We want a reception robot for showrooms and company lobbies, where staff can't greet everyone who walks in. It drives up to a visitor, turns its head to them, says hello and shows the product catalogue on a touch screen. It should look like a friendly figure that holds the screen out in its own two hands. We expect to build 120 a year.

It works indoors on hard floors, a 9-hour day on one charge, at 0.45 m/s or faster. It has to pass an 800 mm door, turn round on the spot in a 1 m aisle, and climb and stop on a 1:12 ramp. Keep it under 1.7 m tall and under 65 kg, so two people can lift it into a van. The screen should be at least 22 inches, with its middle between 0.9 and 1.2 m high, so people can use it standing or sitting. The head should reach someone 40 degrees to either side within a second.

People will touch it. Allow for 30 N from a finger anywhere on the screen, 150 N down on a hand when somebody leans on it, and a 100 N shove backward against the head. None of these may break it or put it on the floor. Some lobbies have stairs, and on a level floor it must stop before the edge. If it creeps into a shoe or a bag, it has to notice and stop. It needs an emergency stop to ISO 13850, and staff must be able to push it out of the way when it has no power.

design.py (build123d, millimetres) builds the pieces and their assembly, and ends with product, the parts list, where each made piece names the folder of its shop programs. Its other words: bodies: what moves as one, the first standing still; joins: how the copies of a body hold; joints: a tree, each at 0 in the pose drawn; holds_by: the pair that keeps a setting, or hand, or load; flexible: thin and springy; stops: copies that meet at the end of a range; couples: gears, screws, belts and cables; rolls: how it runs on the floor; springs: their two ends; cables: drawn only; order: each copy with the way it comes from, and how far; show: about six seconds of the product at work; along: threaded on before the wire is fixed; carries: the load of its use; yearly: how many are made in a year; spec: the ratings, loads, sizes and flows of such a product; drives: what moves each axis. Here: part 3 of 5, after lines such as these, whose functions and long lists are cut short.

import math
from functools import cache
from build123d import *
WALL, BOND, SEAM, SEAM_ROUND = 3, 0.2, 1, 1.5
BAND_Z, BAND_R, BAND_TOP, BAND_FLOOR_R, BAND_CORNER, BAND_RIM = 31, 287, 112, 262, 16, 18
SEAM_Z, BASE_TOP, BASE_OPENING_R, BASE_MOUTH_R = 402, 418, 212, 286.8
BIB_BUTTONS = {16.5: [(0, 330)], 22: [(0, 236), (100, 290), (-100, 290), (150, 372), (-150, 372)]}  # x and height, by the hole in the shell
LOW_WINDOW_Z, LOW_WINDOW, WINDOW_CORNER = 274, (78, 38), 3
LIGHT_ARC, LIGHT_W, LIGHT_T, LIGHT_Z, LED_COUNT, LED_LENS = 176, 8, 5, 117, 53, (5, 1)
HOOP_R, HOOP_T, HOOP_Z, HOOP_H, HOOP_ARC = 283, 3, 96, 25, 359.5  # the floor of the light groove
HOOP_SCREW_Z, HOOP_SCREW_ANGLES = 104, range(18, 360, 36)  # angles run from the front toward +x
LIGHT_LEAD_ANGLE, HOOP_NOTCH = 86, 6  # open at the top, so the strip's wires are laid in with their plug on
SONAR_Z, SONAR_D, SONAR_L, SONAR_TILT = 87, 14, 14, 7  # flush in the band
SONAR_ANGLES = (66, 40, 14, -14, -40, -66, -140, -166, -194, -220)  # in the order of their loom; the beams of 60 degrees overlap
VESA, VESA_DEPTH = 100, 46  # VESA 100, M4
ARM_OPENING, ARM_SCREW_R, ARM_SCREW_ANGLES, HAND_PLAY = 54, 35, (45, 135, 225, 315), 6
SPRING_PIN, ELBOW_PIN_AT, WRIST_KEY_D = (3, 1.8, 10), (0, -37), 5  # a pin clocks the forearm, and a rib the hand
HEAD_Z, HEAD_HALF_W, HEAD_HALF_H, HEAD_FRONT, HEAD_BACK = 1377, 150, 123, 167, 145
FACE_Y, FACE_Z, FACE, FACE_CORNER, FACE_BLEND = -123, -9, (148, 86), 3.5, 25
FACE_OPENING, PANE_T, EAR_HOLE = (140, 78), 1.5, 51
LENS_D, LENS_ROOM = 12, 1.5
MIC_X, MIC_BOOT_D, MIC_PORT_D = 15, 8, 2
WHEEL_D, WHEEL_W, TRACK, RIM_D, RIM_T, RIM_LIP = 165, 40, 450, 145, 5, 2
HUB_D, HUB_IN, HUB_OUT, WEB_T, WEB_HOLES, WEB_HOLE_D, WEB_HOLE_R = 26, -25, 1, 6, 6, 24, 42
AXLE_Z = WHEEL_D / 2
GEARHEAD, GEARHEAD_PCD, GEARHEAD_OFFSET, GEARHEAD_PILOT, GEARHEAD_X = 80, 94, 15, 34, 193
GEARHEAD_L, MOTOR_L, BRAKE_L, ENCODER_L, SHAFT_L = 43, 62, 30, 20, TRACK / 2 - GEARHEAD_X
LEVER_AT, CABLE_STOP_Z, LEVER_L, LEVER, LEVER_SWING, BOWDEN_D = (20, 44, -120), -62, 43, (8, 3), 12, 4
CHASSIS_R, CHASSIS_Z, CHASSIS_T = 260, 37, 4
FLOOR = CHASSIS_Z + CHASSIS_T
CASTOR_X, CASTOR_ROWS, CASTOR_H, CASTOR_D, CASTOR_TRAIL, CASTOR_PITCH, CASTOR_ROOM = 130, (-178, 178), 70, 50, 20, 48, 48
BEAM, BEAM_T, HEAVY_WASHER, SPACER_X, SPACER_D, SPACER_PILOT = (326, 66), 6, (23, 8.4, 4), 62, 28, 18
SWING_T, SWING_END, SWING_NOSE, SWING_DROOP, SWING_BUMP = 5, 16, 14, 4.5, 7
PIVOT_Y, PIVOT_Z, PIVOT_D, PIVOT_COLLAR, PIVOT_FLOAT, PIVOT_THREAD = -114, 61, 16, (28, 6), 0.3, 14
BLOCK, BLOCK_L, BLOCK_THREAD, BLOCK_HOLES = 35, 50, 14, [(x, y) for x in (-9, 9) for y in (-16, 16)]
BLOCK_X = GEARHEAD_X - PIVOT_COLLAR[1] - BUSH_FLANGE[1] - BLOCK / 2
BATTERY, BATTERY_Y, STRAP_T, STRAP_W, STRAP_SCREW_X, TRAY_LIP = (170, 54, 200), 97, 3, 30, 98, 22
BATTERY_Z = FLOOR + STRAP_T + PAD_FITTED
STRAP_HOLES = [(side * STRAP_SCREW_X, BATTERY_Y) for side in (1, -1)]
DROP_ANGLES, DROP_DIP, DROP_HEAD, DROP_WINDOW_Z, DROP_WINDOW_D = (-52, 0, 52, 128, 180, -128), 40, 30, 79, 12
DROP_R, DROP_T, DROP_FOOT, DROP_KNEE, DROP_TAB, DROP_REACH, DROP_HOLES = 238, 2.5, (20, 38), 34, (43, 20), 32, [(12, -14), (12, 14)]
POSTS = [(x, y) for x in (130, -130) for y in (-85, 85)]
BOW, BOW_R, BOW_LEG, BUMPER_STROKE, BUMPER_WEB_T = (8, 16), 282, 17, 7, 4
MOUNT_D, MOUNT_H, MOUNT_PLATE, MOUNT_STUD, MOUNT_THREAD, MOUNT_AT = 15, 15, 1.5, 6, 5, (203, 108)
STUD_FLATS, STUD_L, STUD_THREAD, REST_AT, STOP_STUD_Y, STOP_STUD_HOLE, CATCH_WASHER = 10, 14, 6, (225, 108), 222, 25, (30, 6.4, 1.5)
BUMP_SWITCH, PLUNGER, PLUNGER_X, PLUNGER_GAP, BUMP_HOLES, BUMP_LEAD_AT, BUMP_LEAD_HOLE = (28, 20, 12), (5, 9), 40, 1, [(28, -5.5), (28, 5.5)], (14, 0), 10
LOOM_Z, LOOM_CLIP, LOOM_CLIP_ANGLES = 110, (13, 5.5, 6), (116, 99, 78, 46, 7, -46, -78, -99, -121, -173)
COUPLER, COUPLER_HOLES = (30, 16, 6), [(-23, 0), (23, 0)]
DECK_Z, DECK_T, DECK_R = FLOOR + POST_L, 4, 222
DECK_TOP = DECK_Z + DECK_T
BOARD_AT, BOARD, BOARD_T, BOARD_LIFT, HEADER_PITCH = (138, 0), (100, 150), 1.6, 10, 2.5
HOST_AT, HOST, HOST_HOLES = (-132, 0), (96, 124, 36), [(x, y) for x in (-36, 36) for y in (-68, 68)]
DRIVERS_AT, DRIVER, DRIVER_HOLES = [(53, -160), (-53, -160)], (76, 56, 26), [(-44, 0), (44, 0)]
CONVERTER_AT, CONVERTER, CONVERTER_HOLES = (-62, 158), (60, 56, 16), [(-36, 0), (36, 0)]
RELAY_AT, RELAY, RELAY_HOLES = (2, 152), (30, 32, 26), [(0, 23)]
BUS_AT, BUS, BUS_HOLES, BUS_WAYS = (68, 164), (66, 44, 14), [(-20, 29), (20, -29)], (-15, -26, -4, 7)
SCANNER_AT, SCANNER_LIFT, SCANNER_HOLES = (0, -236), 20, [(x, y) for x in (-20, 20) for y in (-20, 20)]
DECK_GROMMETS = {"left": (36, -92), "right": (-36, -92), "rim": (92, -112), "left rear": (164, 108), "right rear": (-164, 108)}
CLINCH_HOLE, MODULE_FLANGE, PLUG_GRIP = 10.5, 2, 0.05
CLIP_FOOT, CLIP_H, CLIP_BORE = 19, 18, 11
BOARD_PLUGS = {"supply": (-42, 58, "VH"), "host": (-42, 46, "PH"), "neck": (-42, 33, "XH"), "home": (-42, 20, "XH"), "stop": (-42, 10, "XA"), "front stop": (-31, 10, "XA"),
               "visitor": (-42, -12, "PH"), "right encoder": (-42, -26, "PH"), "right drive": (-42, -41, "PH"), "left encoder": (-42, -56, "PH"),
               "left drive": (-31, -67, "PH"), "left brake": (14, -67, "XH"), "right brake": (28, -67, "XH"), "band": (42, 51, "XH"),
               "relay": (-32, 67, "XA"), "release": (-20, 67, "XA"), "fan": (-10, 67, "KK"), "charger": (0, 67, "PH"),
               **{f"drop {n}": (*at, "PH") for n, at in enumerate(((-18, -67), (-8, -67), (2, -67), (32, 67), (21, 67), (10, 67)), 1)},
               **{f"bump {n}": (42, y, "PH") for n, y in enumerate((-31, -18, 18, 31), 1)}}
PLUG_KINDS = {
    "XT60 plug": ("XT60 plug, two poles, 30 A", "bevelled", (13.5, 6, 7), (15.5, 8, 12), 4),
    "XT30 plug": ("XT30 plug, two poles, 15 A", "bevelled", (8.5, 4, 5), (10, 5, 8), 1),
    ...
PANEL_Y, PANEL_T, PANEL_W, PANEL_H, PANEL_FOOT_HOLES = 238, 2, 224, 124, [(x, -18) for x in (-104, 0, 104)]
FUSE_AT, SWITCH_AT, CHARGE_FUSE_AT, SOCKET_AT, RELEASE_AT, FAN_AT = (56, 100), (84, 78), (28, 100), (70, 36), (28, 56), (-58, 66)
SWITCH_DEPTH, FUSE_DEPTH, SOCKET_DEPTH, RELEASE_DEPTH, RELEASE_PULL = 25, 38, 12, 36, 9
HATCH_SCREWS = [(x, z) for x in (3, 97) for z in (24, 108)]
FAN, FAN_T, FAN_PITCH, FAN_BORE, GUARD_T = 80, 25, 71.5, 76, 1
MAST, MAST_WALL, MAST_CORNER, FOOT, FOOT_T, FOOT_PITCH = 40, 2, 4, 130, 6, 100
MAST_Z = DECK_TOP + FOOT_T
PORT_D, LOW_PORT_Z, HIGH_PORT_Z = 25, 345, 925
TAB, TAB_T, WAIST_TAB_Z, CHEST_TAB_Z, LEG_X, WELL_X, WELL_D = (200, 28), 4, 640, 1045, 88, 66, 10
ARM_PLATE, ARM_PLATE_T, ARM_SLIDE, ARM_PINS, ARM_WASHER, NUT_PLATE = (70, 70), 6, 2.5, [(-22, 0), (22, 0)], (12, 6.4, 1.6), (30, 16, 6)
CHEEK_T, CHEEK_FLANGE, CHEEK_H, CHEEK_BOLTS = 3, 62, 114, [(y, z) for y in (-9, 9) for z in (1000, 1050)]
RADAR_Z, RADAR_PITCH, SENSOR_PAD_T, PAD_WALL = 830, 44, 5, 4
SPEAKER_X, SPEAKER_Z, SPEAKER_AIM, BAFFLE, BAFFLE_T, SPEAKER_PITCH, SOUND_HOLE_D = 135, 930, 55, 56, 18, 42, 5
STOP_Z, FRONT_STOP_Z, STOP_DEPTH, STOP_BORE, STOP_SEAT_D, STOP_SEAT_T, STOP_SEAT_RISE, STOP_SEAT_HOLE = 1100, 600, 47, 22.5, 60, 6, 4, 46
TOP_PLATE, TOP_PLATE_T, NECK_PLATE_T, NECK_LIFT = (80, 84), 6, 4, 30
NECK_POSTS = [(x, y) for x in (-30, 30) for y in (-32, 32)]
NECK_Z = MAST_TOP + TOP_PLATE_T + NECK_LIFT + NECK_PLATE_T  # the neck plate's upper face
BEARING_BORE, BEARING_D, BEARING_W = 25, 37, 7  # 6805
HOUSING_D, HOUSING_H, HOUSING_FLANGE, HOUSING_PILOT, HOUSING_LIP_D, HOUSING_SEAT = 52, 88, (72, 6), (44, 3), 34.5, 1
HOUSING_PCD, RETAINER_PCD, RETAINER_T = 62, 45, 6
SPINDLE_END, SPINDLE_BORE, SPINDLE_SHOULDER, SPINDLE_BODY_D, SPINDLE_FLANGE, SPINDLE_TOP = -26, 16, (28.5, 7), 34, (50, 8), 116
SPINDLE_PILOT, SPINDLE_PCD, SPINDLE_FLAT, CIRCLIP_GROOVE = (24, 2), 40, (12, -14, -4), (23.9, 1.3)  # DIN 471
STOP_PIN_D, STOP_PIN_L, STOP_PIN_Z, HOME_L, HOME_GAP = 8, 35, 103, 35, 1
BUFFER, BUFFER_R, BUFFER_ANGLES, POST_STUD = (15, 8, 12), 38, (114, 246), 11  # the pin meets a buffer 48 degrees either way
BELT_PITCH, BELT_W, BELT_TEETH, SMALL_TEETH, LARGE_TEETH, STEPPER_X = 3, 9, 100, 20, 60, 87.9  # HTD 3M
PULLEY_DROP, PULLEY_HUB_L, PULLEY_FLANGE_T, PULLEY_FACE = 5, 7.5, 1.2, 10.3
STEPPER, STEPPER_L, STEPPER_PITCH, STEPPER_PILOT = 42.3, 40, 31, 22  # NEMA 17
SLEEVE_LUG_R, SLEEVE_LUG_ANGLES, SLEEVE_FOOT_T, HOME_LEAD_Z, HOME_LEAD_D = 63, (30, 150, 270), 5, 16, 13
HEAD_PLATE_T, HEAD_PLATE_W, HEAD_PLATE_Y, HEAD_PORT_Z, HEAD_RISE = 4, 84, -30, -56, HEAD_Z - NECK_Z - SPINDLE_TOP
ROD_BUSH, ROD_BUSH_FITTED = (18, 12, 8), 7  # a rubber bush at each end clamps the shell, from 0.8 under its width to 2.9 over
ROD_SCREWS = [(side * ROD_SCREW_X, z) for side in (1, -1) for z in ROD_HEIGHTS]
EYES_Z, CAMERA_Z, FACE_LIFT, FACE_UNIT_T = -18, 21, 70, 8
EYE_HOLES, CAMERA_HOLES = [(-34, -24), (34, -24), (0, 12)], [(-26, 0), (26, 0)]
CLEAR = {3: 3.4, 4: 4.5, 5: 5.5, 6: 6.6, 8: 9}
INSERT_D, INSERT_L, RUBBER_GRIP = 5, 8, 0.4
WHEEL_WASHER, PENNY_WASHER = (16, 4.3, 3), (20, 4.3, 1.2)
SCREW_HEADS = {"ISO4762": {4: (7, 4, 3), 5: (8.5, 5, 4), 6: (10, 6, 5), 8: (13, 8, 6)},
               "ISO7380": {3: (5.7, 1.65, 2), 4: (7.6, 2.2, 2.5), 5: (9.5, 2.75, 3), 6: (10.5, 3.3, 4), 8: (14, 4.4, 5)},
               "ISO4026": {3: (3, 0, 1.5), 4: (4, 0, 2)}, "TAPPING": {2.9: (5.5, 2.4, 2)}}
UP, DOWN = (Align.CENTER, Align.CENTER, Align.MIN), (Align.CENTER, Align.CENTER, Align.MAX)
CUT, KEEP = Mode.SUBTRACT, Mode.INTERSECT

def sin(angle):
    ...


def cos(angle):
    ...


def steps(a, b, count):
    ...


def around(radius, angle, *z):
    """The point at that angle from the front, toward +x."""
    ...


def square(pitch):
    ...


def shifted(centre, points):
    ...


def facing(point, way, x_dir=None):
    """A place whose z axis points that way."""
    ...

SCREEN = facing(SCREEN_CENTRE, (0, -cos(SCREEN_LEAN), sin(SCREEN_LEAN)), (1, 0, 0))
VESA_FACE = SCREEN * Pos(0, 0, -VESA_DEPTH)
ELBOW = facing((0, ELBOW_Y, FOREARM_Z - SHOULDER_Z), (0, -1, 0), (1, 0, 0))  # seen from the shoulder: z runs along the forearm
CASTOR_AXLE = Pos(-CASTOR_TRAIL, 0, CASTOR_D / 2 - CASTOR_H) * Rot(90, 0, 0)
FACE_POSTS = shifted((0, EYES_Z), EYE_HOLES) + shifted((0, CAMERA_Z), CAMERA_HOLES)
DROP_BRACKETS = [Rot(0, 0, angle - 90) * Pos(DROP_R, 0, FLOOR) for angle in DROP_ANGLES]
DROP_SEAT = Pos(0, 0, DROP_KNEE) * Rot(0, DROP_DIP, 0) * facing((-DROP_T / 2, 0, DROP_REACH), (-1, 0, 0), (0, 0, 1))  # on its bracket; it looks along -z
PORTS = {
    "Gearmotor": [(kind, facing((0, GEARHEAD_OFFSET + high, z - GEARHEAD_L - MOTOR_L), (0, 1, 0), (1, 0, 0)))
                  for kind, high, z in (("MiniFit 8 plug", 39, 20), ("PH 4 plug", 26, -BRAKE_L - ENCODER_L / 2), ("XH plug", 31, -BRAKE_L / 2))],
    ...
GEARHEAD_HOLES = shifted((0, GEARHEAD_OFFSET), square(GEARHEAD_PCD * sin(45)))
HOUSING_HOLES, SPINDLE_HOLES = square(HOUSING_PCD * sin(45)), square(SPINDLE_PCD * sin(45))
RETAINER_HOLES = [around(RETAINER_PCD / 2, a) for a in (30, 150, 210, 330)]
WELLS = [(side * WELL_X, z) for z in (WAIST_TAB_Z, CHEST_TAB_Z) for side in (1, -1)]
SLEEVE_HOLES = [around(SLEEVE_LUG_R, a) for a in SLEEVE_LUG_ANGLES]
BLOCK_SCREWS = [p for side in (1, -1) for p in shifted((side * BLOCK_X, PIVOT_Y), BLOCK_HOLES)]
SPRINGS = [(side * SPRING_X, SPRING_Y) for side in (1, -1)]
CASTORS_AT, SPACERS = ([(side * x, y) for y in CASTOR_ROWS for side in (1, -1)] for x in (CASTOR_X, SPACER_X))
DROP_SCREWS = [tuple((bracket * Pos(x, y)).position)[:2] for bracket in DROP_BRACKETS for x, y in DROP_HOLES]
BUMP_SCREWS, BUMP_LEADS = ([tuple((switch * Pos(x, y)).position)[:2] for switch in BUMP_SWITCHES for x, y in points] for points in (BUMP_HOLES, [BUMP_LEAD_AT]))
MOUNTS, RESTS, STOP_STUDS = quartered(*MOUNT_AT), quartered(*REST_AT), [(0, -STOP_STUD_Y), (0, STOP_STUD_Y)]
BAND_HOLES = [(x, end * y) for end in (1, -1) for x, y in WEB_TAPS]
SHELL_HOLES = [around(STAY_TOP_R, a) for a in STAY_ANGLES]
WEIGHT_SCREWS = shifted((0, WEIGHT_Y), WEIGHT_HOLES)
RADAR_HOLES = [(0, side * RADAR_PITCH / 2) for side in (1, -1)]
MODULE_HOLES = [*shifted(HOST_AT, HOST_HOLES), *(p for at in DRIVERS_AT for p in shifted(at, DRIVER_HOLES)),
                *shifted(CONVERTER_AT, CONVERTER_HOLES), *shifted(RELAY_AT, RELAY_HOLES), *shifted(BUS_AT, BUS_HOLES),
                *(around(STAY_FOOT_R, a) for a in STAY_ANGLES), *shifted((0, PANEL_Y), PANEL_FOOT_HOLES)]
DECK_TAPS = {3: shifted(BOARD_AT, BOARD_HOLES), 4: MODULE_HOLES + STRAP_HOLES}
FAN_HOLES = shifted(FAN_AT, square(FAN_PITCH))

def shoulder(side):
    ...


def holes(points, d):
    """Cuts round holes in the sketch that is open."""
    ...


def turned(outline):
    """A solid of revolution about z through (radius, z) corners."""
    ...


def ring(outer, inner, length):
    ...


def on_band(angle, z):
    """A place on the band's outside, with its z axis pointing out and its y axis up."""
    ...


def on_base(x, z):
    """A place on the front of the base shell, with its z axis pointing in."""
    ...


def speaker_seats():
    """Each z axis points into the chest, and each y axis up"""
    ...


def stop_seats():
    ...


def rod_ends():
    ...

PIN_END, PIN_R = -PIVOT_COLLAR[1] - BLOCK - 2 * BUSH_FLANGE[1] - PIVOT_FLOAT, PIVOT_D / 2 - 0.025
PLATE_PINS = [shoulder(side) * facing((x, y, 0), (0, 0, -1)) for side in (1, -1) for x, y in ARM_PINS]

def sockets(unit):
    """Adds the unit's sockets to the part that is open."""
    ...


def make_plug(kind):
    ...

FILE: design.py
def make_castor_plate():
    with BuildPart() as plate:
        with BuildSketch():
            RectangleRounded(60, 60, 5)
            holes(square(CASTOR_PITCH), 6.2)
        extrude(amount=-2)
        add(turned([(0, -2), (14, -2), (18, -5.9), (4, -5.9), (4, -12.1), (6, -12.1), (4, -14), (0, -14)]))
    return plate.part


def make_castor_fork():
    x, _, z = CASTOR_AXLE.position
    with BuildPart() as fork:
        with BuildSketch(Plane.XZ) as side:
            Polygon((20, -10), (-20, -10), (x - 9, z - 8), (x + 4, z - 8), (20, -18), align=None)
            fillet(side.vertices().group_by(Axis.Y)[0], 5)
        extrude(amount=14.5, both=True)
        with Locations((0, 0, -12)):
            Box(100, 25, CASTOR_H, align=DOWN, mode=CUT)
        add(turned([(0, -6), (18, -6), (20, -10), (0, -10)]))
        Hole(4.05)
        with Locations(CASTOR_AXLE):
            Cylinder(3, 36)
    return fork.part


def make_castor_wheel():
    with BuildPart() as wheel:
        Cylinder(CASTOR_D / 2, 20)
        fillet(wheel.edges().filter_by(GeomType.CIRCLE), 3)
        with Locations((0, 0, 10), (0, 0, -10)):
            Cylinder(17, 10, mode=CUT)
        Cylinder(7.5, 24.6)
        Hole(3.05)
    return wheel.part


def make_battery():
    with BuildPart() as battery:
        Box(*BATTERY, align=UP)
        fillet(battery.edges().filter_by(Axis.Z), 6)
        with BuildSketch(Plane.XZ.offset(BATTERY[1] / 2 - 2)):  # lifting handle
            with Locations((0, BATTERY[2])):
                RectangleRounded(110, 64, 12)
                RectangleRounded(94, 48, 5, mode=CUT)
        extrude(amount=-8)
        sockets("Battery")
    return battery.part


def module(unit, size, fixings, fins):
    """An electronic unit on a flange, with cooling fins (length, count, x, y) and sockets on top."""
    with BuildPart() as box:
        with BuildSketch():
            Rectangle(*size[:2])
            with Locations(*fixings):
                RectangleRounded(14, 14, 2)
            for x, y in fixings:
                with Locations((0.85 * x, 0.85 * y)):
                    Rectangle(14, 14)
            holes(fixings, CLEAR[4])
        extrude(amount=MODULE_FLANGE)
        Box(*size, align=UP)
        if fins:
            with Locations((*fins[2:], size[2])), GridLocations(0, 6, 1, fins[1]):
                Box(fins[0], 2, 7, align=UP)
        sockets(unit)
    return box.part


def make_host():
    return module("Host computer", HOST, HOST_HOLES, (66, 19, -12, 0))


def make_motor_driver():
    return module("Motor driver", DRIVER, DRIVER_HOLES, (70, 6, 0, -9))


def make_converter():
    return module("Converter", CONVERTER, CONVERTER_HOLES, (54, 6, 0, 9))


def make_relay():
    return module("Drive relay", RELAY, RELAY_HOLES, None)


def make_band_coupler():
    return module("Band coupler", COUPLER, COUPLER_HOLES, None)


def make_terminal_block():
    with BuildPart() as block:
        add(module("Terminal block", BUS, BUS_HOLES, None))
        with Locations(*[(x, 11, BUS[2]) for x in BUS_WAYS]):  # a mini blade fuse for each way
            Box(3.8, 11, 9, align=UP)
    return block.part


def make_scanner():
    with BuildPart() as scanner:
        add(turned([(0, 0), (36, 0), (38, 2), (38, 20), (35, 20), (35, 22), (36, 22), (36, 39), (33, 42), (0, 42)]))
        with Locations((0, -36, LOW_WINDOW_Z - DECK_TOP - SCANNER_LIFT)):
            Box(30, 10, 9, mode=CUT)
        with Locations(*SCANNER_HOLES):
            Cylinder(1.5, 8, align=UP, mode=CUT)
        with Locations((0, 40)):
            Box(18, 20, 10, align=UP)
        sockets("Laser scanner")
    return scanner.part


def make_drop_sensor():
    """A threaded barrel under a hexagon collar at z = 0, with a head above it."""
    with BuildPart() as sensor:
        Cylinder(6, 12, align=DOWN)
        add(make_nut(0, 17, 2))
        Cylinder(6, DROP_HEAD, align=UP)
    return sensor.part


def make_cable_clip(foot, high, bore):
    """A ratchet loop along x, on a stem with an adhesive foot."""
    with BuildPart() as clip:
        Box(foot, foot, 2, align=UP)
        with BuildSketch(Plane.YZ):
            Rectangle(4, high, align=(Align.CENTER, Align.MIN))
            with Locations((0, high)):
                Circle(bore / 2 + 1.2)
                Circle(bore / 2, mode=CUT)
        extrude(amount=2.5, both=True)
    return clip.part


def make_sonar():
    """Its transducer is tilted up in the bush by more than the band leans down, so it doesn't hear the floor."""
    bush = (SONAR_D + RUBBER_GRIP) / 2
    with BuildPart() as sensor:
        add(turned([(0, -SONAR_L), (bush - 1, -SONAR_L), (bush, 1 - SONAR_L), (bush, 0), (bush + 1.5, 0), (bush, 0.8), (0, 0.8)]))
        with Locations(Pos(0, 0, -0.2) * Rot(-SONAR_TILT, 0, 0)):
            Cylinder(5, 4, align=UP, mode=CUT)
        sockets("Ultrasonic sensor")
    return sensor.part


def make_visitor_sensor():
    with BuildPart() as sensor:
        with BuildSketch():
            RectangleRounded(26, RADAR_PITCH + 10, 4)
            holes(RADAR_HOLES, CLEAR[3])
        extrude(amount=MODULE_FLANGE)
        Box(26, 30, 22, align=UP)
        sockets("Visitor sensor")
    return sensor.part


def make_speaker():
    with BuildPart() as speaker:
        with BuildSketch():
            RectangleRounded(52, 52, 5)
            holes(square(SPEAKER_PITCH), CLEAR[3])
        extrude(amount=MODULE_FLANGE)
        add(turned([(0, 0), (24, 0), (24, 29), (21, 32), (0, 32)]))
        Cone(22, 6, 12, align=UP, mode=CUT)
        sockets("Speaker")
    return speaker.part


def make_fan():
    with BuildPart() as fan:
        with BuildSketch():
            RectangleRounded(FAN, FAN, 4)
            holes([(0, 0)], FAN_BORE)
            holes(square(FAN_PITCH), 4.3)
        extrude(amount=FAN_T)
        Cylinder(17.5, FAN_T - 1, align=UP)
        with PolarLocations(FAN / 3, 4, 45):
            Box(FAN / 3, 3, 3, align=UP)
        with Locations((0, 0, 14)), PolarLocations(25, 7):
            Box(21, 20, 1.2, rotation=(45, 0, 0))
        sockets("Fan")
    return fan.part


def make_fan_guard():
    with BuildPart() as guard:
        with BuildSketch():
            RectangleRounded(FAN, FAN, 4)
            for radius in (38, 31, 24):
                Circle(radius, mode=CUT)
                Circle(radius - 5.5)
            with PolarLocations(0, 2, 45, 180):
                Rectangle(FAN, 2)
            Circle(15, mode=CUT)
            holes(square(FAN_PITCH), CLEAR[4])
        extrude(amount=GUARD_T)
    return guard.part


def make_stop_button():
    with BuildPart() as body:
        add(turned([(0, -13), (11, -13), (11, 0), (14.75, 0), (14.75, 11), (9.15, 11), (9.15, 5), (0, 5)]))
    return body.part


def make_stop_mushroom():
    with BuildPart() as head:
        add(turned([(0, 10), (9, 10), (9, 20), (20, 20), (20, 39), (0, 39)]))
        fillet(head.edges().group_by(Axis.Z)[-1], 9)
    return head.part

def make_stop_contacts():
    with BuildPart() as block:
        with Locations((0, 0, -13)):
            Box(29.5, 29.5, 6, align=DOWN)
            Box(20, 38, STOP_DEPTH - 13, align=DOWN)
        sockets("Stop contacts")
    return block.part


def make_main_switch():
    with BuildPart() as switch:
        add(turned([(0, -17), (10.5, -17), (11.3, -PANEL_T), (11.3, 0), (13, 0), (12, 2.2), (0, 2.2)]))
        with BuildSketch(Plane.XZ):  # the wings that snap behind the panel
            Polygon((0, -11), (10.5, -11), (12.1, -PANEL_T - 0.1), (0, -PANEL_T - 0.1), align=None)
            mirror(about=Plane.YZ)
        extrude(amount=2, both=True)
        with Locations((0, 0, 2)):
            Cylinder(9, 6, rotation=(12, 0, 0))
        with Locations((0, 3.5, -17), (0, -3.5, -17)):
            Box(6.3, 0.8, SWITCH_DEPTH - 17, align=DOWN)
    return switch.part


def make_fuse_holder():
    return turned([(0, -FUSE_DEPTH), (5.5, -FUSE_DEPTH), (5.5, -12), (6, -12), (6, 0), (8, 0), (8, 3), (6.5, 3), (6, 12), (0, 12)])


def make_charging_socket():
    with BuildPart() as body:
        add(turned([(0, -SOCKET_DEPTH), (6, -SOCKET_DEPTH), (6, -7.5), (8, -7.5), (8, 0), (9.5, 0), (9.5, 2.5), (8, 2.5), (8, 11.5), (0, 11.5)]))
        with Locations((0, 0, 2)), PolarLocations(3.8, 4):  # its live contacts lie deep in these holes
            Cylinder(1.1, 10, align=UP, mode=CUT)
    return body.part


def make_stepper():
    with BuildPart() as motor:
        Box(STEPPER, STEPPER, STEPPER_L, align=DOWN)
        chamfer(motor.edges().filter_by(Axis.Z), 4.5)
        Cylinder(STEPPER_PILOT / 2, 2, align=UP)
        Cylinder(2.55, 30, mode=CUT)
        with Locations(*square(STEPPER_PITCH)):
            Cylinder(1.5, 4.5, align=DOWN, mode=CUT)
        sockets("Neck motor")
    return motor.part


def make_stepper_shaft():
    with BuildPart() as shaft:
        add(turned([(0, -15), (2.5, -15), (2.5, 23.5), (2, 24), (0, 24)]))
        with Locations((2, 0, 6)):
            Box(2, 5, 20, align=(Align.MIN, Align.CENTER, Align.MIN), mode=CUT)
    return shaft.part


def pulley_radius(teeth):
    return teeth * BELT_PITCH / (2 * math.pi) - 0.38


def make_pulley(teeth, bore, hub_d, screw):
    radius = pulley_radius(teeth)
    with BuildPart() as pulley:
        Cylinder(hub_d / 2, PULLEY_HUB_L, align=UP)
        with Locations((0, 0, PULLEY_HUB_L), (0, 0, PULLEY_HUB_L + PULLEY_FLANGE_T + PULLEY_FACE)):
            Cylinder(radius + 2.3, PULLEY_FLANGE_T, align=UP)
        with BuildSketch(Plane.XY.offset(PULLEY_HUB_L + PULLEY_FLANGE_T)):
            Circle(radius)
            with PolarLocations(radius - 0.3, teeth):
                Circle(1, mode=CUT)
        extrude(amount=PULLEY_FACE)
        Hole(bore / 2)
        with Locations(facing((0, 0, PULLEY_HUB_L / 2), (1, 0, 0))):
            Cylinder(screw / 2, hub_d, align=UP, mode=CUT)
    return pulley.part


def make_belt():
    """Its teeth lie in the pulleys' grooves and aren't drawn"""
    large, small = pulley_radius(LARGE_TEETH), pulley_radius(SMALL_TEETH)
    lean = math.degrees(math.asin((large - small) / STEPPER_X))
    with BuildPart() as belt:
        with BuildSketch():
            for back, mode in ((1.2, Mode.ADD), (0, CUT)):
                (ax, ay), (bx, by) = ((x + (r + back) * sin(lean), (r + back) * cos(lean)) for x, r in ((0, large), (STEPPER_X, small)))
                with BuildLine():
                    Line((ax, ay), (bx, by))
                    ThreePointArc((bx, by), (STEPPER_X + small + back, 0), (bx, -by))
                    Line((bx, -by), (ax, -ay))
                    ThreePointArc((ax, -ay), (-large - back, 0), (ax, ay))
                make_face(mode=mode)
        extrude(amount=BELT_W / 2, both=True)
    return belt.part


def make_circlip():
    with BuildPart() as clip:
        add(ring(CIRCLIP_GROOVE[0] + 4.8, CIRCLIP_GROOVE[0], 1.2))
        Box(4, BEARING_D, 4, align=(Align.CENTER, Align.MIN, Align.CENTER), mode=CUT)
    return clip.part


def make_stop_post():
    shank, high = BUFFER[1] / 2, BUFFER[2]
    with BuildPart() as post:
        add(turned([(0, -POST_STUD), (3, -POST_STUD), (3, 0), (shank, 0), (shank, high), (6.5, high), (6.5, high + 5.5), (0, high + 5.5)]))
        with Locations((0, 0, high + 2.2)):
            add(make_nut(0, 4, 4), mode=CUT)
    return post.part


def face_module(unit, size, fixings):
    """A unit behind the face window, screwed on from the front."""
    with BuildPart() as box:
        Box(*size, FACE_UNIT_T, align=UP)
        with Locations(*fixings):
            Hole(CLEAR[3] / 2)
        sockets(unit)
    return box.part


def make_eye_display():
    with BuildPart() as display:
        add(face_module("Eye display", (128, 56), EYE_HOLES))
        with Locations((0, 0, FACE_UNIT_T)), GridLocations(64, 0, 2, 1):
            Box(48, 38, 6, align=UP)
    return display.part


def make_camera():
    with BuildPart() as camera:
        add(face_module("Camera", (62, 16), CAMERA_HOLES))
        Cylinder(LENS_D / 2, 18, align=UP)
        with Locations((0, 0, FACE_UNIT_T)), GridLocations(2 * MIC_X, 0, 2, 1):  # the microphones' rubber boots reach the face window
            add(ring(MIC_BOOT_D, 2 * MIC_PORT_D, HEAD_PLATE_Y - FACE_LIFT - FACE_UNIT_T - FACE_Y - PANE_T))
    return camera.part


def make_grommet(hole, bore, panel):
    lip = hole / 2 + 2
    return turned([(bore / 2, -panel - 2), (hole / 2, -panel - 2), (hole / 2 + 1.2, -panel), (hole / 2, -panel), (hole / 2, 0), (lip, 0), (lip, 2), (bore / 2, 2)])


@cache
def make_screw(name):
    """An ISO 4762 cap screw, ISO 7380 button head, ISO 4026 set screw or pan-head tapping screw, by its name."""
    standard, size = name.split()
    d, length = (float(v) for v in size.lstrip("M").split("x"))
    head, high, key = SCREW_HEADS[standard][d]
    crown = {"ISO4762": [(head / 2, 0), (head / 2, 0.9 * high), (0.45 * head, high)], "ISO4026": []}.get(
        standard, [(head / 2, 0), (head / 2, 0.2 * high), (0.42 * head, 0.65 * high), (0.27 * head, high)])
    with BuildPart() as screw:
        add(turned([(0, -length), (0.38 * d, -length), (d / 2, 0.12 * d - length), (d / 2, 0), *crown, (0, high)]))
        with BuildSketch(Plane.XY.offset(high)):
            RegularPolygon(key / 2, 6, major_radius=False)
        extrude(amount=-0.4 * d, mode=CUT)
    return screw.part


def make_nut(d, flats, high):
    with BuildPart() as nut:
        with BuildSketch():
            RegularPolygon(flats / 2, 6, major_radius=False)
            if d:
                Circle(d / 2, mode=CUT)
        extrude(amount=high)
    return nut.part


def make_spring_pin():
    """As driven in, below z = 0."""
    d, bore, length = SPRING_PIN
    with BuildPart() as pin:
        Cylinder(d / 2 + 0.02, length, align=DOWN)
        chamfer(pin.edges().filter_by(GeomType.CIRCLE), 0.3)
        Hole(bore / 2)
        Box(0.4, d, length, align=(Align.CENTER, Align.MAX, Align.MAX), mode=CUT)
    return pin.part


def make_clinch_nut(d, shank_d, shank, body_d, high):
    """Its knurled ring is 0.1 wider than the hole."""
    return turned([(d / 2, -shank), (shank_d / 2, -shank), (shank_d / 2 + 0.05, -0.7 * shank), (shank_d / 2 + 0.05, 0), (body_d / 2, 0), (body_d / 2, high), (d / 2, high)])


def make_standoff(d, flats, length, stud):
    """Hexagon spacer with a stud below z = 0 and a tapped hole in its top."""
    with BuildPart() as spacer:
        add(make_nut(0, flats, length))
        Cylinder(d / 2, stud, align=DOWN)
        with Locations((0, 0, length)):
            Cylinder(d / 2, stud + 2, align=DOWN, mode=CUT)
    return spacer.part


# ================================================================ Places

SIDES = (1, -1)
ABOVE, BELOW, AHEAD, BEHIND = (0, 0, 1), (0, 0, -1), (0, -1, 0), (0, 1, 0)
HEAD, NECK = Pos(0, 0, HEAD_Z), Pos(0, 0, NECK_Z)
MOTORS = [facing((side * GEARHEAD_X, 0, AXLE_Z), (side, 0, 0), (0, side, 0)) for side in SIDES]
SWING_ARMS = ["Left swing arm-1", "Right swing arm-1"]
PIVOTS = [facing((side * GEARHEAD_X, PIVOT_Y, PIVOT_Z), (side, 0, 0)) for side in SIDES]
PIVOT_ENDS = [pivot * end for pivot in PIVOTS for end in (Pos(0, 0, SWING_T), facing((0, 0, PIN_END), BELOW))]
BUSHES = [facing((side * (BLOCK_X + end * BLOCK / 2), PIVOT_Y, PIVOT_Z), (side * end, 0, 0)) for side in SIDES for end in SIDES]
CASTORS = [Pos(x, y, CASTOR_H) * Rot(0, 0, -90) for x, y in CASTORS_AT]
SIDE_WEB_Z = CHASSIS_Z - MOUNT_H - BUMPER_WEB_T
BUTTONS = [on_base(x, z) for points in BIB_BUTTONS.values() for x, z in points]
LOOM_R = HOOP_R - HOOP_T - LOOM_CLIP[1]
LOOM_CLIPS = [facing(around(HOOP_R - HOOP_T - BOND / 2, a, LOOM_Z), around(-1, a, 0), around(1, a + 90, 0)) for a in LOOM_CLIP_ANGLES]
DROP_SENSORS = [bracket * DROP_SEAT for bracket in DROP_BRACKETS]
DROP_NUTS = [sensor * facing((0, 0, -DROP_T), BELOW, (1, 0, 0)) for sensor in DROP_SENSORS]
LARGE_PULLEY, SMALL_PULLEY = (facing((x, 0, NECK_Z - PULLEY_DROP), BELOW, (1, 0, 0)) for x in (0, STEPPER_X))
ELBOWS = [shoulder(side) * ELBOW for side in SIDES]
SPRING_PINS = PLATE_PINS + [elbow * Pos(*ELBOW_PIN_AT, SPRING_PIN[2] / 2) for elbow in ELBOWS]
ARM_SEATS = [shoulder(side) * Rot(0, 0, angle) * Pos(0, -ARM_SCREW_R) for side in SIDES for angle in ARM_SCREW_ANGLES]
FACE_SEAT = HEAD * facing((0, FACE_Y + PANE_T, FACE_Z), AHEAD, (1, 0, 0))
ROD_ENDS = [HEAD * end * Pos(0, 0, ROD_BUSH_FITTED) for end in rod_ends()]
SONARS = [on_band(angle, SONAR_Z) for angle in SONAR_ANGLES]
STOP_TOP = NECK_Z + HOUSING_H + RETAINER_T
HOME_Z = NECK_Z + STOP_PIN_Z - STOP_PIN_D / 2 - HOME_GAP - HOME_L
BOARD_Z = DECK_TOP + BOARD_LIFT
MAST_PORTS = [facing(around(MAST / 2, angle, z), around(1, angle, 0)) for angle, z in ((90, LOW_PORT_Z), (270, LOW_PORT_Z), (0, HIGH_PORT_Z), (180, HIGH_PORT_Z))]
LEGS = [(side * LEG_X, z) for z in (WAIST_TAB_Z, CHEST_TAB_Z) for side in SIDES]


def level(points, z, way=ABOVE):
    return [facing((x, y, z), way) for x, y in points]


def upright(points, y, way):
    return [facing((x, y, z), way) for x, z in points]


def on_panel(at, depth=0.0):
    return facing((at[0], PANEL_Y - depth, DECK_TOP + at[1]), BEHIND, (-1, 0, 0))


def on_head_plate(points, ahead=0.0, way=AHEAD):
    return upright(shifted((0, HEAD_Z), points), HEAD_PLATE_Y - ahead, way)


def set_screw_seat(pulley, radius):
    return [pulley * facing((radius, 0, PULLEY_HUB_L / 2), (1, 0, 0))]


# Units that have sockets
UNITS = {
    "Gearmotor": MOTORS,
    "Battery": [Pos(0, BATTERY_Y, BATTERY_Z)],
    "Host computer": [Pos(*HOST_AT, DECK_TOP)],
    "Motor driver": [Pos(*at, DECK_TOP) for at in DRIVERS_AT],
    "Converter": [Pos(*CONVERTER_AT, DECK_TOP)],
    "Drive relay": [Pos(*RELAY_AT, DECK_TOP)],
    "Terminal block": [Pos(*BUS_AT, DECK_TOP)],
    "Laser scanner": [Pos(*SCANNER_AT, DECK_TOP + SCANNER_LIFT)],
    "Ultrasonic sensor": SONARS,
    "Band coupler": [Pos(CASTOR_X, CASTOR_ROWS[1], CASTOR_H + BEAM_T)],
    "Fan": [on_panel(FAN_AT, PANEL_T) * Rot(0, 180, 0)],
    "Visitor sensor": [facing((0, -MAST / 2 - SENSOR_PAD_T, RADAR_Z), AHEAD, (1, 0, 0))],
    "Speaker": speaker_seats(),
    "Stop contacts": stop_seats(),
    "Monitor case": [SCREEN],
    "Neck motor": [facing((STEPPER_X, 0, NECK_Z), BELOW, (1, 0, 0))],
    "Eye display": [facing((0, HEAD_PLATE_Y - FACE_LIFT, HEAD_Z + EYES_Z), AHEAD, (1, 0, 0))],
    "Camera": [facing((0, HEAD_PLATE_Y - FACE_LIFT, HEAD_Z + CAMERA_Z), AHEAD, (1, 0, 0))],
}
# For each kind of plug: the copy that each one sits in, and its place
PLUGS = {kind: [(f"{unit}-{n}", place * port) for unit, places in UNITS.items() for n, place in enumerate(places, 1) for takes, port in PORTS[unit] if takes == kind]
         for kind in PLUG_KINDS}

# Each kind of screw: what is bought, and where the heads bear. Those in wheels, castors, frame, arms and neck that have no lock nut go in with threadlocker
SCREWS = {
    "Gearmotor screw": ("ISO4762 M5x14", [motor * Pos(x, y, SWING_T) for motor in MOTORS for x, y in GEARHEAD_HOLES]),
    "Wheel screw": ("ISO4762 M4x12", [motor * Pos(0, 0, SHAFT_L + HUB_OUT + WHEEL_WASHER[2]) for motor in MOTORS]),
    "Pivot block screw": ("ISO7380 M6x16", level(BLOCK_SCREWS, CHASSIS_Z, BELOW)),
    "Pivot screw": ("ISO7380 M8x16", [end * Pos(0, 0, HEAVY_WASHER[2]) for end in PIVOT_ENDS]),
    "Guide screw": ("ISO7380 M6x16", level(SPRINGS, CHASSIS_Z, BELOW)),
    "Castor screw": ("ISO7380 M6x8", [castor * facing((x, y, -2), BELOW) for castor in CASTORS for x, y in square(CASTOR_PITCH)]),
    "Beam screw": ("ISO7380 M8x55", level(SPACERS, CHASSIS_Z, BELOW)),
    "Coupler screw": ("ISO7380 M4x6", [UNITS["Band coupler"][0] * Pos(x, y, MODULE_FLANGE) for x, y in COUPLER_HOLES]),
    "Bump switch screw": ("ISO7380 M3x16", level(BUMP_SCREWS, CHASSIS_Z - BUMP_SWITCH[2], BELOW)),
    "Mount screw": ("ISO7380 M4x8", level(MOUNTS, SIDE_WEB_Z, BELOW)),
    "Catch screw": ("ISO7380 M6x8", level(STOP_STUDS, CHASSIS_Z - STUD_L - CATCH_WASHER[2], BELOW)),
    "Drop bracket screw": ("ISO7380 M4x6", level(DROP_SCREWS, FLOOR + DROP_T)),
    "Weight screw": ("ISO7380 M6x16", level(WEIGHT_SCREWS, CHASSIS_Z, BELOW)),
    "Tray screw": ("ISO7380 M4x8", level(STRAP_HOLES, FLOOR + STRAP_T)),
    "Strap screw": ("ISO7380 M4x8", level(STRAP_HOLES, DECK_TOP + STRAP_T)),
    "Post screw": ("ISO7380 M8x20", level(POSTS, CHASSIS_Z, BELOW)),
    "Deck screw": ("ISO7380 M8x20", level(POSTS, DECK_TOP)),
    "Module screw": ("ISO7380 M4x6", level(MODULE_HOLES, DECK_TOP + MODULE_FLANGE)),
    "Board screw": ("ISO7380 M3x6", level(DECK_TAPS[3], BOARD_Z + BOARD_T)),
    "Scanner screw": ("ISO7380 M3x10", level(shifted(SCANNER_AT, SCANNER_HOLES), DECK_Z, BELOW)),
    "Fan screw": ("ISO4762 M4x35", [on_panel(at) for at in FAN_HOLES]),
    "Mast screw": ("ISO4762 M8x16", level(square(FOOT_PITCH), MAST_Z)),
    "Band screw": ("ISO7380 M4x8", level(BAND_HOLES, BAND_Z + WALL)),
    "Hoop screw": ("ISO7380 M3x8", [on_band(a, HOOP_SCREW_Z) for a in HOOP_SCREW_ANGLES]),
    "Shell screw": ("ISO7380 M4x16", level(SHELL_HOLES, BASE_TOP + PENNY_WASHER[2])),
    "Hatch screw": ("ISO7380 M4x8", [on_panel(at, -WALL) for at in HATCH_SCREWS]),
    "Sensor screw": ("ISO7380 M3x6", [UNITS["Visitor sensor"][0] * Pos(x, y, MODULE_FLANGE) for x, y in RADAR_HOLES]),
    "Screen bracket screw": ("ISO4762 M6x55", [facing((MAST / 2 + CHEEK_T, y, z), (1, 0, 0)) for y, z in CHEEK_BOLTS]),
    "Monitor screw": ("ISO4762 M4x10", [VESA_FACE * facing((x, y, -CHEEK_T), BELOW) for x, y in square(VESA)]),
    "Chest screw": ("ISO4762 M4x10", upright(LEGS, MAST / 2 + TAB_T, BEHIND)),
    "Back screw": ("ISO4762 M4x8", upright(WELLS, MAST / 2 + TAB_T + WALL, BEHIND)),
    "Speaker screw": ("TAPPING 2.9x9.5", [seat * Pos(x, y, MODULE_FLANGE) for seat in speaker_seats() for x, y in square(SPEAKER_PITCH)]),
    "Shoulder screw": ("ISO4762 M6x16", [seat * Pos(0, 0, ARM_PLATE_T + ARM_WASHER[2]) for seat in ARM_SEATS]),
    "Neck plate screw": ("ISO4762 M5x12", level(NECK_POSTS, NECK_Z)),
    "Housing screw": ("ISO4762 M4x10", level(HOUSING_HOLES, NECK_Z + HOUSING_FLANGE[1])),
    "Stop plate screw": ("ISO7380 M3x12", level(RETAINER_HOLES, STOP_TOP)),
    "Neck motor screw": ("ISO7380 M3x8", level(shifted((STEPPER_X, 0), square(STEPPER_PITCH)), NECK_Z - NECK_PLATE_T, BELOW)),
    "Spindle set screw": ("ISO4026 M4x6", set_screw_seat(LARGE_PULLEY, SPINDLE_FLAT[0] + 6)),
    "Motor set screw": ("ISO4026 M3x4", set_screw_seat(SMALL_PULLEY, 2 + 4)),
    "Sleeve screw": ("ISO4762 M4x10", level(SLEEVE_HOLES, NECK_Z + SLEEVE_FOOT_T)),
    "Head plate screw": ("ISO4762 M4x12", level(SPINDLE_HOLES, NECK_Z + SPINDLE_TOP + HEAD_PLATE_T)),
    "Face unit screw": ("ISO7380 M3x12", on_head_plate(FACE_POSTS, FACE_LIFT + FACE_UNIT_T)),
    "Rod screw": ("ISO4762 M4x12", on_head_plate(ROD_SCREWS)),
    "Head screw": ("ISO7380 M4x10", [end * Pos(0, 0, PENNY_WASHER[2]) for end in ROD_ENDS]),
}


def placed(piece, places):
    return [place * piece for place in places]


def screws(name):
    return placed(make_screw(SCREWS[name][0]), SCREWS[name][1])


def plugs(kind):
    return placed(make_plug(kind), [place for _, place in PLUGS[kind]])


def plugs_of(*copies):
    return [f"{kind}-{n}" for kind, seats in PLUGS.items() for n, (copy, _) in enumerate(seats, 1) if copy in copies]


# ================================================================ Harness

def lead(d, colour, *corners, starts_on="base", head_from=None):
    """A cable through corners, each rounded. The body starts_on carries it through its first bend, and the head from the height head_from up."""
    points = [Vector(corner) for corner in corners]
    runs = [b - a for a, b in zip(points, points[1:])]
    way = [(points[0], runs[0])]
    for k, (before, after) in enumerate(zip(runs, runs[1:]), 1):
        room = min(before.length * (0.9 if k == 1 else 0.48), after.length * (0.9 if k == len(runs) - 1 else 0.48))
        back = min(5 * d * max(math.tan(math.radians(before.get_angle(after)) / 2), 0.4), room)
        way += [(points[k] - before.normalized() * back, before), (points[k] + after.normalized() * back, after)]
    way.append((points[-1], runs[-1]))
    return {"d": d, "finish": f"{colour} plastic",
            "through": [[starts_on if k < 3 else "head" if head_from and point.Z > head_from else "base", list(point), list(run.normalized())]
                        for k, (point, run) in enumerate(way)]}


def plug(copy, number=0, out=0.0, pole=0, row=0):
    """Where a lead, or the wire of one pole, leaves that plug of a unit, or a point so far out from it."""
    unit, _, n = copy.rpartition("-")
    kind, port = PORTS[unit][number]
    nose, body = PLUG_KINDS[kind][2:4]
    return (UNITS[unit][int(n) - 1] * port * Pos(pole * body[0] / 4, row * body[1] / 4, 1 + nose[2] + body[2] + out)).position


def header(name, side=0):
    """The middle of a header on the base board, or one of its pins. The plugs that sit in the headers aren't drawn"""
    x, y, _ = BOARD_PLUGS[name]
    return Vector(BOARD_AT[0] + x + side * HEADER_PITCH / 2, BOARD_AT[1] + y, BOARD_Z + BOARD_T)


def low_way(name):
    """The grommet that a low sensor's lead takes, and the corner that leads one from the right flank round posts and battery."""
    x, y, _ = TAILS[name][1]
    return "rim" if y < 0 else "left rear", [(0, math.copysign(165, y))] if x < -100 else []


def under_deck(name, along):
    """The place of a clip so far along that lead's run under the deck."""
    start, (grommet, by) = TAILS[name][1], low_way(name)
    run = (Vector([*by, DECK_GROMMETS[grommet]][0]) - over(start, 0)).normalized()
    return facing(over(start, DECK_Z) + run * along, BELOW, run)


def clipped(name, aside, out, reach=14):
    """The way through a clip, in a lane aside of its middle and out from its foot."""
    return [(CLIPS[name][1] * Pos(end * reach, aside, CLIP_H + out)).position for end in (-1, 1)]


def terminal(at, depth, up=0.0):
    return on_panel((at[0], at[1] + up), depth).position


def over(point, z):
    return Vector(*tuple(point)[:2], z)


def hop(start, end, z, *by):
    """Up from one plug, across at height z, and down into another."""
    return [start, *(over(point, z) for point in (start, *by, end)), end]


def from_panel(start, y, end, *by, rise=0):
    """Forward from a terminal of the rear panel as far as y, up if it must, across, and down into a plug."""
    corner = Vector(start.X, y, start.Z)
    return [start, *hop(corner, end, start.Z + rise, *by)[0 if rise else 1:]]


def from_below(start, low, grommet, lane, high, end, *by):
    """Up to under the deck, through a lane of one of its grommets, and down into a plug."""
    hole = shifted(DECK_GROMMETS[grommet], [lane])[0]
    return [start, *(over(point, low) for point in (start, *by, hole)), over(hole, high), over(end, high), end]


def round_battery(side, to_y=56, out=0):
    """Forward past the battery's end, clear of its way out and of the strap's screws."""
    return [(side * (STRAP_SCREW_X + 14 + out), y) for y in (BATTERY_Y + 41 + out, to_y - out)]


def into_mast(start, x, y, rise, *by):
    """Up from a plug and in through the nearer low port, to the lane x, y inside the mast."""
    z = LOW_PORT_Z + rise
    return [start, *(over(point, z) for point in (start, *by)), (math.copysign(52, start.X), y, z), (x, y, z)]


def up_mast(start, x, y, rise, out_y, out_rise, *by):
    """The same, then up, and out through a high port as far as out_y."""
    return [*into_mast(start, x, y, rise, *by), (x, y, HIGH_PORT_Z + out_rise), (x, out_y, HIGH_PORT_Z + out_rise)]


POLES = ((1, "red"), (-1, "black"))  # plus and minus of a plug
# Where the lead of each low sensor leaves it, and where it turns up
TAILS = {**{f"drop {n}": [(place * Pos(0, 0, DROP_HEAD + out)).position for out in (0, 10)] for n, place in enumerate(DROP_SENSORS, 1)},
         **{f"bump {n}": [Vector(x, y, FLOOR + CHASSIS_T + out) for out in (0, 20)] for n, (x, y) in enumerate(BUMP_LEADS, 1)},
         "band": [plug("Band coupler-1", 1, out) for out in (0, 20)]}
# How far along each of these leads its clip stands; the fourth drop sensor lies right under its grommet
CLIPS_ALONG = {"drop 1": 105, "drop 2": 50, "drop 3": 40, "drop 5": 40, "drop 6": 105, "bump 1": 40, "bump 2": 50, "bump 3": 45, "bump 4": 30, "band": 32}
# Clips take the leads' weight and twist off the plugs: what each is stuck to, and its place
CLIPS = {
    **{name: ("Deck-1", under_deck(name, along)) for name, along in CLIPS_ALONG.items()},
    "left": ("Mast-1", facing((MAST / 2, 0, LOW_PORT_Z + 33), (1, 0, 0), AHEAD)),
    "right": ("Mast-1", facing((-MAST / 2, 0, LOW_PORT_Z + 33), (-1, 0, 0), AHEAD)),
    "front": ("Mast-1", facing((0, -MAST / 2, HIGH_PORT_Z + 30), AHEAD, ABOVE)),
    "rear": ("Mast-1", facing((0, MAST / 2, CHEST_TAB_Z + 30), BEHIND, ABOVE)),
    "head": ("Head plate-1", facing((0, HEAD_PLATE_Y, HEAD_Z + HEAD_PORT_Z + 25), AHEAD, ABOVE)),
}


def power_leads():
    block, relay = "Terminal block-1", "Drive relay-1"

    def to_driver(start, n, pole):
        way = clipped(("left", "right")[n - 1], 0, -2 * pole)
        return hop(start, plug(f"Motor driver-{n}", pole=pole), way[0].Z, *round_battery(SIDES[n - 1], out=2 - 2 * pole), *way)

    def link(start, end, y):
        return [start, (start.X, y, start.Z), (end.X, y, end.Z), end]

    return [
        lead(4, "red", *from_panel(terminal(FUSE_AT, FUSE_DEPTH, -2.5), 165, plug("Battery-1", pole=1))),
        lead(4, "red", *link(terminal(FUSE_AT, FUSE_DEPTH, 2.5), terminal(SWITCH_AT, SWITCH_DEPTH, -3.5), 178)),
        lead(4, "red", *from_panel(terminal(SWITCH_AT, SWITCH_DEPTH, 3.5), 195, plug(block, pole=1))),
        lead(4, "black", *hop(plug("Battery-1", pole=-1), plug(block, pole=-1), 284)),
        *(lead(3, "red", *hop(plug(block, n, pole=1), plug(relay, pole=1, row=side), 284 + 2 * side)) for n, side in enumerate(SIDES, 1)),
        *(lead(3, "red", *to_driver(plug(relay, row=side), n, 1)) for n, side in enumerate(SIDES, 1)),
        *(lead(3, "black", *to_driver(plug(block, n, pole=-1), n, -1)) for n in (1, 2)),
        lead(6, "black", *hop(plug(block, 3), plug("Converter-1"), 308)),
        lead(6, "black", *hop(plug(block, 4), header("supply"), 292, *round_battery(1, 100))),
        lead(4, "black", *hop(plug("Converter-1", 1), plug("Host computer-1", 8), 310, *round_battery(-1, 84))),
        *(lead(2, "yellow", *hop(plug(relay, pole=-1, row=side), header("relay", side - 2), 334 + 2 * side, (116, 142))) for side in SIDES),
        *(lead(2, "orange", *hop(plug(relay, row=side), header("relay", side + 2), 342 + 2 * side, (120, 142))) for side in SIDES),
        lead(2.5, "red", *link(terminal(SOCKET_AT, SOCKET_DEPTH), terminal(CHARGE_FUSE_AT, FUSE_DEPTH, -2.5), 188)),
        lead(2.5, "red", *from_panel(terminal(CHARGE_FUSE_AT, FUSE_DEPTH, 2.5), 184, plug("Battery-1", 1, pole=1), (24, 134))),
        lead(2.5, "black", *from_panel(terminal(SOCKET_AT, SOCKET_DEPTH, 3.5), 200, plug("Battery-1", 1, pole=-1), (24, 134), rise=34)),
        lead(2, "grey", *from_panel(terminal(SOCKET_AT, SOCKET_DEPTH, -3.5), 204, header("charger"), (112, 176))),
        lead(2.5, "yellow", *from_panel(terminal(RELEASE_AT, RELEASE_DEPTH, 6), 182, header("release"), (122, 150), rise=30)),
        # The fan's three-pole plugs have minus on pin 1 and plus on pin 2, the middle one; pin 3 is free
        lead(1.2, "red", *from_panel(plug("Fan-1"), 177, header("fan"), (109, 171))),
        lead(1.2, "black", *from_panel(plug("Fan-1", pole=-1), 175, header("fan", -2), (107, 169))),
    ]

def base_leads():
    def drive_leads(n, side):
        motor, driver, arm = f"Gearmotor-{n}", f"Motor driver-{n}", f"{side} swing arm"
        return [lead(7, "black", *from_below(plug(motor), 186, side, (2, 2), 300, plug(driver, 1)), starts_on=arm),
                lead(3, "grey", *from_below(plug(motor, 1), 168, side, (-5, 0), 300 + 8 * n, header(f"{side} encoder")), starts_on=arm),
                lead(3, "yellow", *from_below(plug(motor, 2), 176, side, (0, -5), 304 + 8 * n, header(f"{side} brake")), starts_on=arm),
                lead(3, "grey", *hop(plug(driver, 2), header(f"{side} drive"), 256 + 34 * n))]

    def sensor_lead(k, name):
        (tail, turn), (grommet, by) = TAILS[name], low_way(name)
        mates = [other for other in TAILS if low_way(other)[0] == grommet]
        lane = around(7, 360 * mates.index(name) / len(mates))
        return lead(3, "grey", tail, *from_below(turn, DECK_Z - CLIP_H, grommet, lane, 272 + 4 * k, header(name), *by))

    return [
        *drive_leads(1, "left"), *drive_leads(2, "right"),
        *(sensor_lead(k, name) for k, name in enumerate(TAILS)),
        lead(3.5, "black", *hop(plug("Laser scanner-1"), plug("Host computer-1"), 332)),
        lead(3, "grey", *hop(plug("Host computer-1", 7), header("host"), 316)),
        lead(3, "grey", *hop(header("visitor"), plug("Visitor sensor-1", 0, 20), 392), plug("Visitor sensor-1")),
        lead(3, "yellow", *hop(header("front stop"), plug("Stop contacts-2", 0, 20), 410), plug("Stop contacts-2")),
    ]


def band_loom():
    """Made up and clipped on the bench. Its one plug ends a loop of 330, so it is put in and pulled with the band 160 down."""
    def along_hoop(start, end, up=0.0):
        return [around(LOOM_R, angle, LOOM_Z + up) for angle in steps(start, end, math.ceil(abs(end - start) / 7))]

    def sonar(n, pole):
        start = plug(f"Ultrasonic sensor-{n}", pole=pole)
        return [start, over(start, LOOM_Z)]

    def to_coupler(start, up, pole):
        last, end = LOOM_CLIP_ANGLES[0], plug("Band coupler-1", pole=pole)
        return [*along_hoop(start, last + 5, up), around(262, last + 14, 150 + up), around(256, last + 40, 180 + up), over(end, 180 + up), end]

    return [
        lead(2, "grey", *sonar(1, 1), *to_coupler(SONAR_ANGLES[0] + 6, 0, 0)),
        *(lead(2, "grey", *sonar(n, -1), *along_hoop(start - 5, end + 5), *sonar(n + 1, 1)[::-1]) for n, (start, end) in enumerate(zip(SONAR_ANGLES, SONAR_ANGLES[1:]), 1)),
        *(lead(1.2, colour, *(around(radius, LIGHT_LEAD_ANGLE, LIGHT_Z + pole) for radius in (HOOP_R, LOOM_R - 2)), *to_coupler(LIGHT_LEAD_ANGLE + 8, 1.6 * pole, pole))
          for pole, colour in POLES),
    ]


def release_cable(n, side):
    """The Bowden cable from one brake's lever to the release knob."""
    out, hole, behind_battery = SIDES[n - 1], DECK_GROMMETS[f"{side} rear"], BATTERY_Y + BATTERY[1] / 2 + 7
    eye, end = (MOTORS[n - 1] * Pos(LEVER_AT) * Pos(0, LEVER_L)).position, terminal(RELEASE_AT, RELEASE_DEPTH) + (out * BOWDEN_D / 2, 0, 0)
    corners = [(hole[0], eye.Y, eye.Z), over(hole, eye.Z), *(over(at, end.Z) for at in (hole, (out * 112, behind_battery), (end.X, behind_battery)))]
    cable = lead(BOWDEN_D, "black", eye, *corners, end, starts_on=f"{side} swing arm")
    cable["through"][0][0], cable["through"][-1][0] = f"{side} brake lever", "release knob"
    return cable


def mast_leads():
    host = [plug("Host computer-1", k) for k in range(5)]
    home_z = NECK_Z + HOME_LEAD_Z

    def to_clip(name, start, x, y, rise, out_rise, out, *by):
        end = clipped(name, x if name == "rear" else -x, out, 22 if name == "rear" else 36)[1]
        return [*up_mast(start, x, y, rise, end.Y, out_rise, *by), end]

    def to_plug(copy, number=0, pole=0):
        return [plug(copy, number, out, pole) for out in (20, 0)]

    def to_head(copy, x, *by):
        end = clipped("head", -x, 0, 13)[1]
        return [(x, 0, HEAD_Z + HEAD_PORT_Z), over(end, HEAD_Z + HEAD_PORT_Z), end, *by, plug(copy)]

    motor = plug("Neck motor-1", 0, 24)
    return [
        lead(4, "black", *to_clip("front", plug("Converter-1", 2), -2.5, 5.5, 3, -1, -1.5, *round_battery(-1, 20, 8)), *to_plug("Monitor case-1", 0)),
        lead(5, "black", *to_clip("front", host[1], 0, -5.5, -2, -5, 2.5), *to_plug("Monitor case-1", 1)),
        lead(3, "black", *to_clip("front", host[2], 3, -5.5, 3, -1, -1), *to_plug("Monitor case-1", 2)),
        lead(3.5, "black", *into_mast(host[3], -2.5, 0, 2), *to_head("Eye display-1", -2.5), head_from=NECK_Z),
        lead(3.5, "black", *into_mast(host[4], 2.5, 0, -2), *to_head("Camera-1", 2.5, (18, HEAD_PLATE_Y - 20, HEAD_Z), plug("Camera-1", 0, 20)), head_from=NECK_Z),
        *(lead(1.4, colour, *up_mast(plug("Host computer-1", 4 + n, pole=pole), x + 0.7 * pole, y, rise + 0.7 * pole, -44, 0.7 * pole - 4), *to_plug(f"Speaker-{n}", pole=pole))
          for n, x, y, rise in ((1, 5, 3.5, -5), (2, -5, 6.5, -2)) for pole, colour in POLES),
        # The loop in the stop button's lead lets the back come off far enough to pull its plug
        lead(3, "yellow", *up_mast(header("stop"), 0, 1, 1, 60, -4), (80, 60, HIGH_PORT_Z + 30), plug("Stop contacts-1", 0, 50), plug("Stop contacts-1")),
        lead(4, "black", *to_clip("rear", header("neck"), 2.5, 5.5, -3, 2, 0), (60, 0, 1080), over(motor, 1090), motor, plug("Neck motor-1")),
        lead(3, "grey", *to_clip("rear", header("home"), -2.5, -3, 5, 3, 0), (0, 54, 1116), (0, 54, 1134), (0, 84, 1148), (0, 84, home_z), (0, BUFFER_R, home_z), (0, BUFFER_R, HOME_Z)),
    ]


# ================================================================ Order of assembly

def each(name, *numbers):
    """Copies by number; one number alone is a count."""
    return [f"{name}-{n}" for n in (numbers if len(numbers) > 1 else range(1, numbers[0] + 1))]


def put(copies, way=ABOVE, travel=120):
    return {"put": [copies] if isinstance(copies, str) else copies, "from": list(way), "travel": travel}


def axis_of(place):
    return tuple(round(v, 5) for v in Plane(place).z_dir)


def fit(name, places, numbers=None, travel=30):
    """Steps that put those copies in along their own axes, all that are parallel at once."""
    ways = {}
    for n in numbers or range(1, len(places) + 1):
        ways.setdefault(axis_of(places[n - 1]), []).append(f"{name}-{n}")
    return [put(copies, way, travel) for way, copies in ways.items()]


def drive(name, numbers=None):
    bought, places = SCREWS[name]
    return fit(name, places, numbers, float(bought.split("x")[1]) + 10)


def plug_in(*units):
    numbers = {kind: [n for n, (copy, _) in enumerate(seats, 1) if copy in units or copy.rpartition("-")[0] in units] for kind, seats in PLUGS.items()}
    return [step for kind, seats in PLUGS.items() if numbers[kind] for step in fit(kind, [place for _, place in seats], numbers[kind], 12)]


def clip_on(copy):
    return fit("Cable clip", [place for _, place in CLIPS.values()], [n for n, (on, _) in enumerate(CLIPS.values(), 1) if on == copy])


def group(name, first, *rest):
    return {"group": name, "steps": [{"put": put(first)["put"]}, *rest]}


def drive_unit(n, side):
    """With band and wheel off, it slides out the same way under the base shell, and drops through the chassis' notch."""
    out, four = (side, 0, 0), range(4 * n - 3, 4 * n + 1)

    def pin_end(k):
        return [*fit("Pivot washer", PIVOT_ENDS, [k]), *drive("Pivot screw", [k])]

    return [group(f"pivot {n}", f"Pivot block-{n}", *fit("Pivot bush", BUSHES, [2 * n - 1, 2 * n]), put(f"Pivot pin-{n}", out), *pin_end(2 * n)),
            put(f"@pivot {n}"), *drive("Pivot block screw", four), put(f"Droop buffer-{n}"),
            group(f"drive {n}", SWING_ARMS[n - 1], put([f"Gearmotor-{n}", f"Gearmotor shaft-{n}", f"Brake lever-{n}"], (-side, 0, 0)),
                  *drive("Gearmotor screw", four), put(f"Wheel key-{n}", (0, side, 0))),
            put(f"@drive {n}", out, 240), *pin_end(2 * n - 1), put(f"Wheel spring-{n}"),
            group(f"guide {n}", f"Spring guide-{n}", put(f"Bump buffer-{n}", BELOW)), put(f"@guide {n}"), *drive("Guide screw", [n])]


def wheel(n, side):
    """It comes up under the base shell and slides on to its shaft, so a tyre is changed with only the band off."""
    out = (side, 0, 0)
    return [group(f"wheel {n}", f"Wheel hub-{n}", put(f"Tyre-{n}", out)), {"put": [f"@wheel {n}"], "path": [[side * (2 - HUB_IN), 0, 0], [0, 0, -WHEEL_D - 5]]},
            put(f"Wheel washer-{n}", out), *drive("Wheel screw", [n])]


def drop_sensor(n):
    return [group(f"drop {n}", f"Drop bracket-{n}", *fit("Drop sensor", DROP_SENSORS, [n]), *fit("Drop sensor nut", DROP_NUTS, [n])), put(f"@drop {n}")]


def castors(*numbers):
    return [step for n in numbers for step in (put([f"Castor {part}-{n}" for part in ("plate", "fork", "wheel")], BELOW),
                                               *drive("Castor screw", range(4 * n - 3, 4 * n + 1)))]


def arm(n, side):
    forward = Vector(axis_of(ELBOWS[n - 1]))
    numbers = range(4 * n - 3, 4 * n + 1)
    plates = [{"put": [f"Nut plate-{k}"], "path": [list(shoulder(side).position - ARM_SEATS[k - 1].position), [0, 0, 40]]} for k in numbers]
    return [group(f"arm {n}", f"Upper arm-{n}", *plates, put(f"Spring pin-{len(PLATE_PINS) + n}", forward), put(f"Forearm-{n}", forward), put(f"Hand-{n}", forward)),
            put(f"@arm {n}", (side, 0, 0), 200), *fit("Shoulder washer", ARM_SEATS, numbers), *drive("Shoulder screw", numbers), put(f"Shoulder cap-{n}")]


def stop_button(seat, n):
    out = Vector(axis_of(stop_seats()[n - 1]))
    return [put(seat, out), put([f"Stop button-{n}", f"Stop mushroom-{n}"], out), put(f"Stop button nut-{n}", -out), put(f"Stop contacts-{n}", -out),
            *plug_in(f"Stop contacts-{n}")]
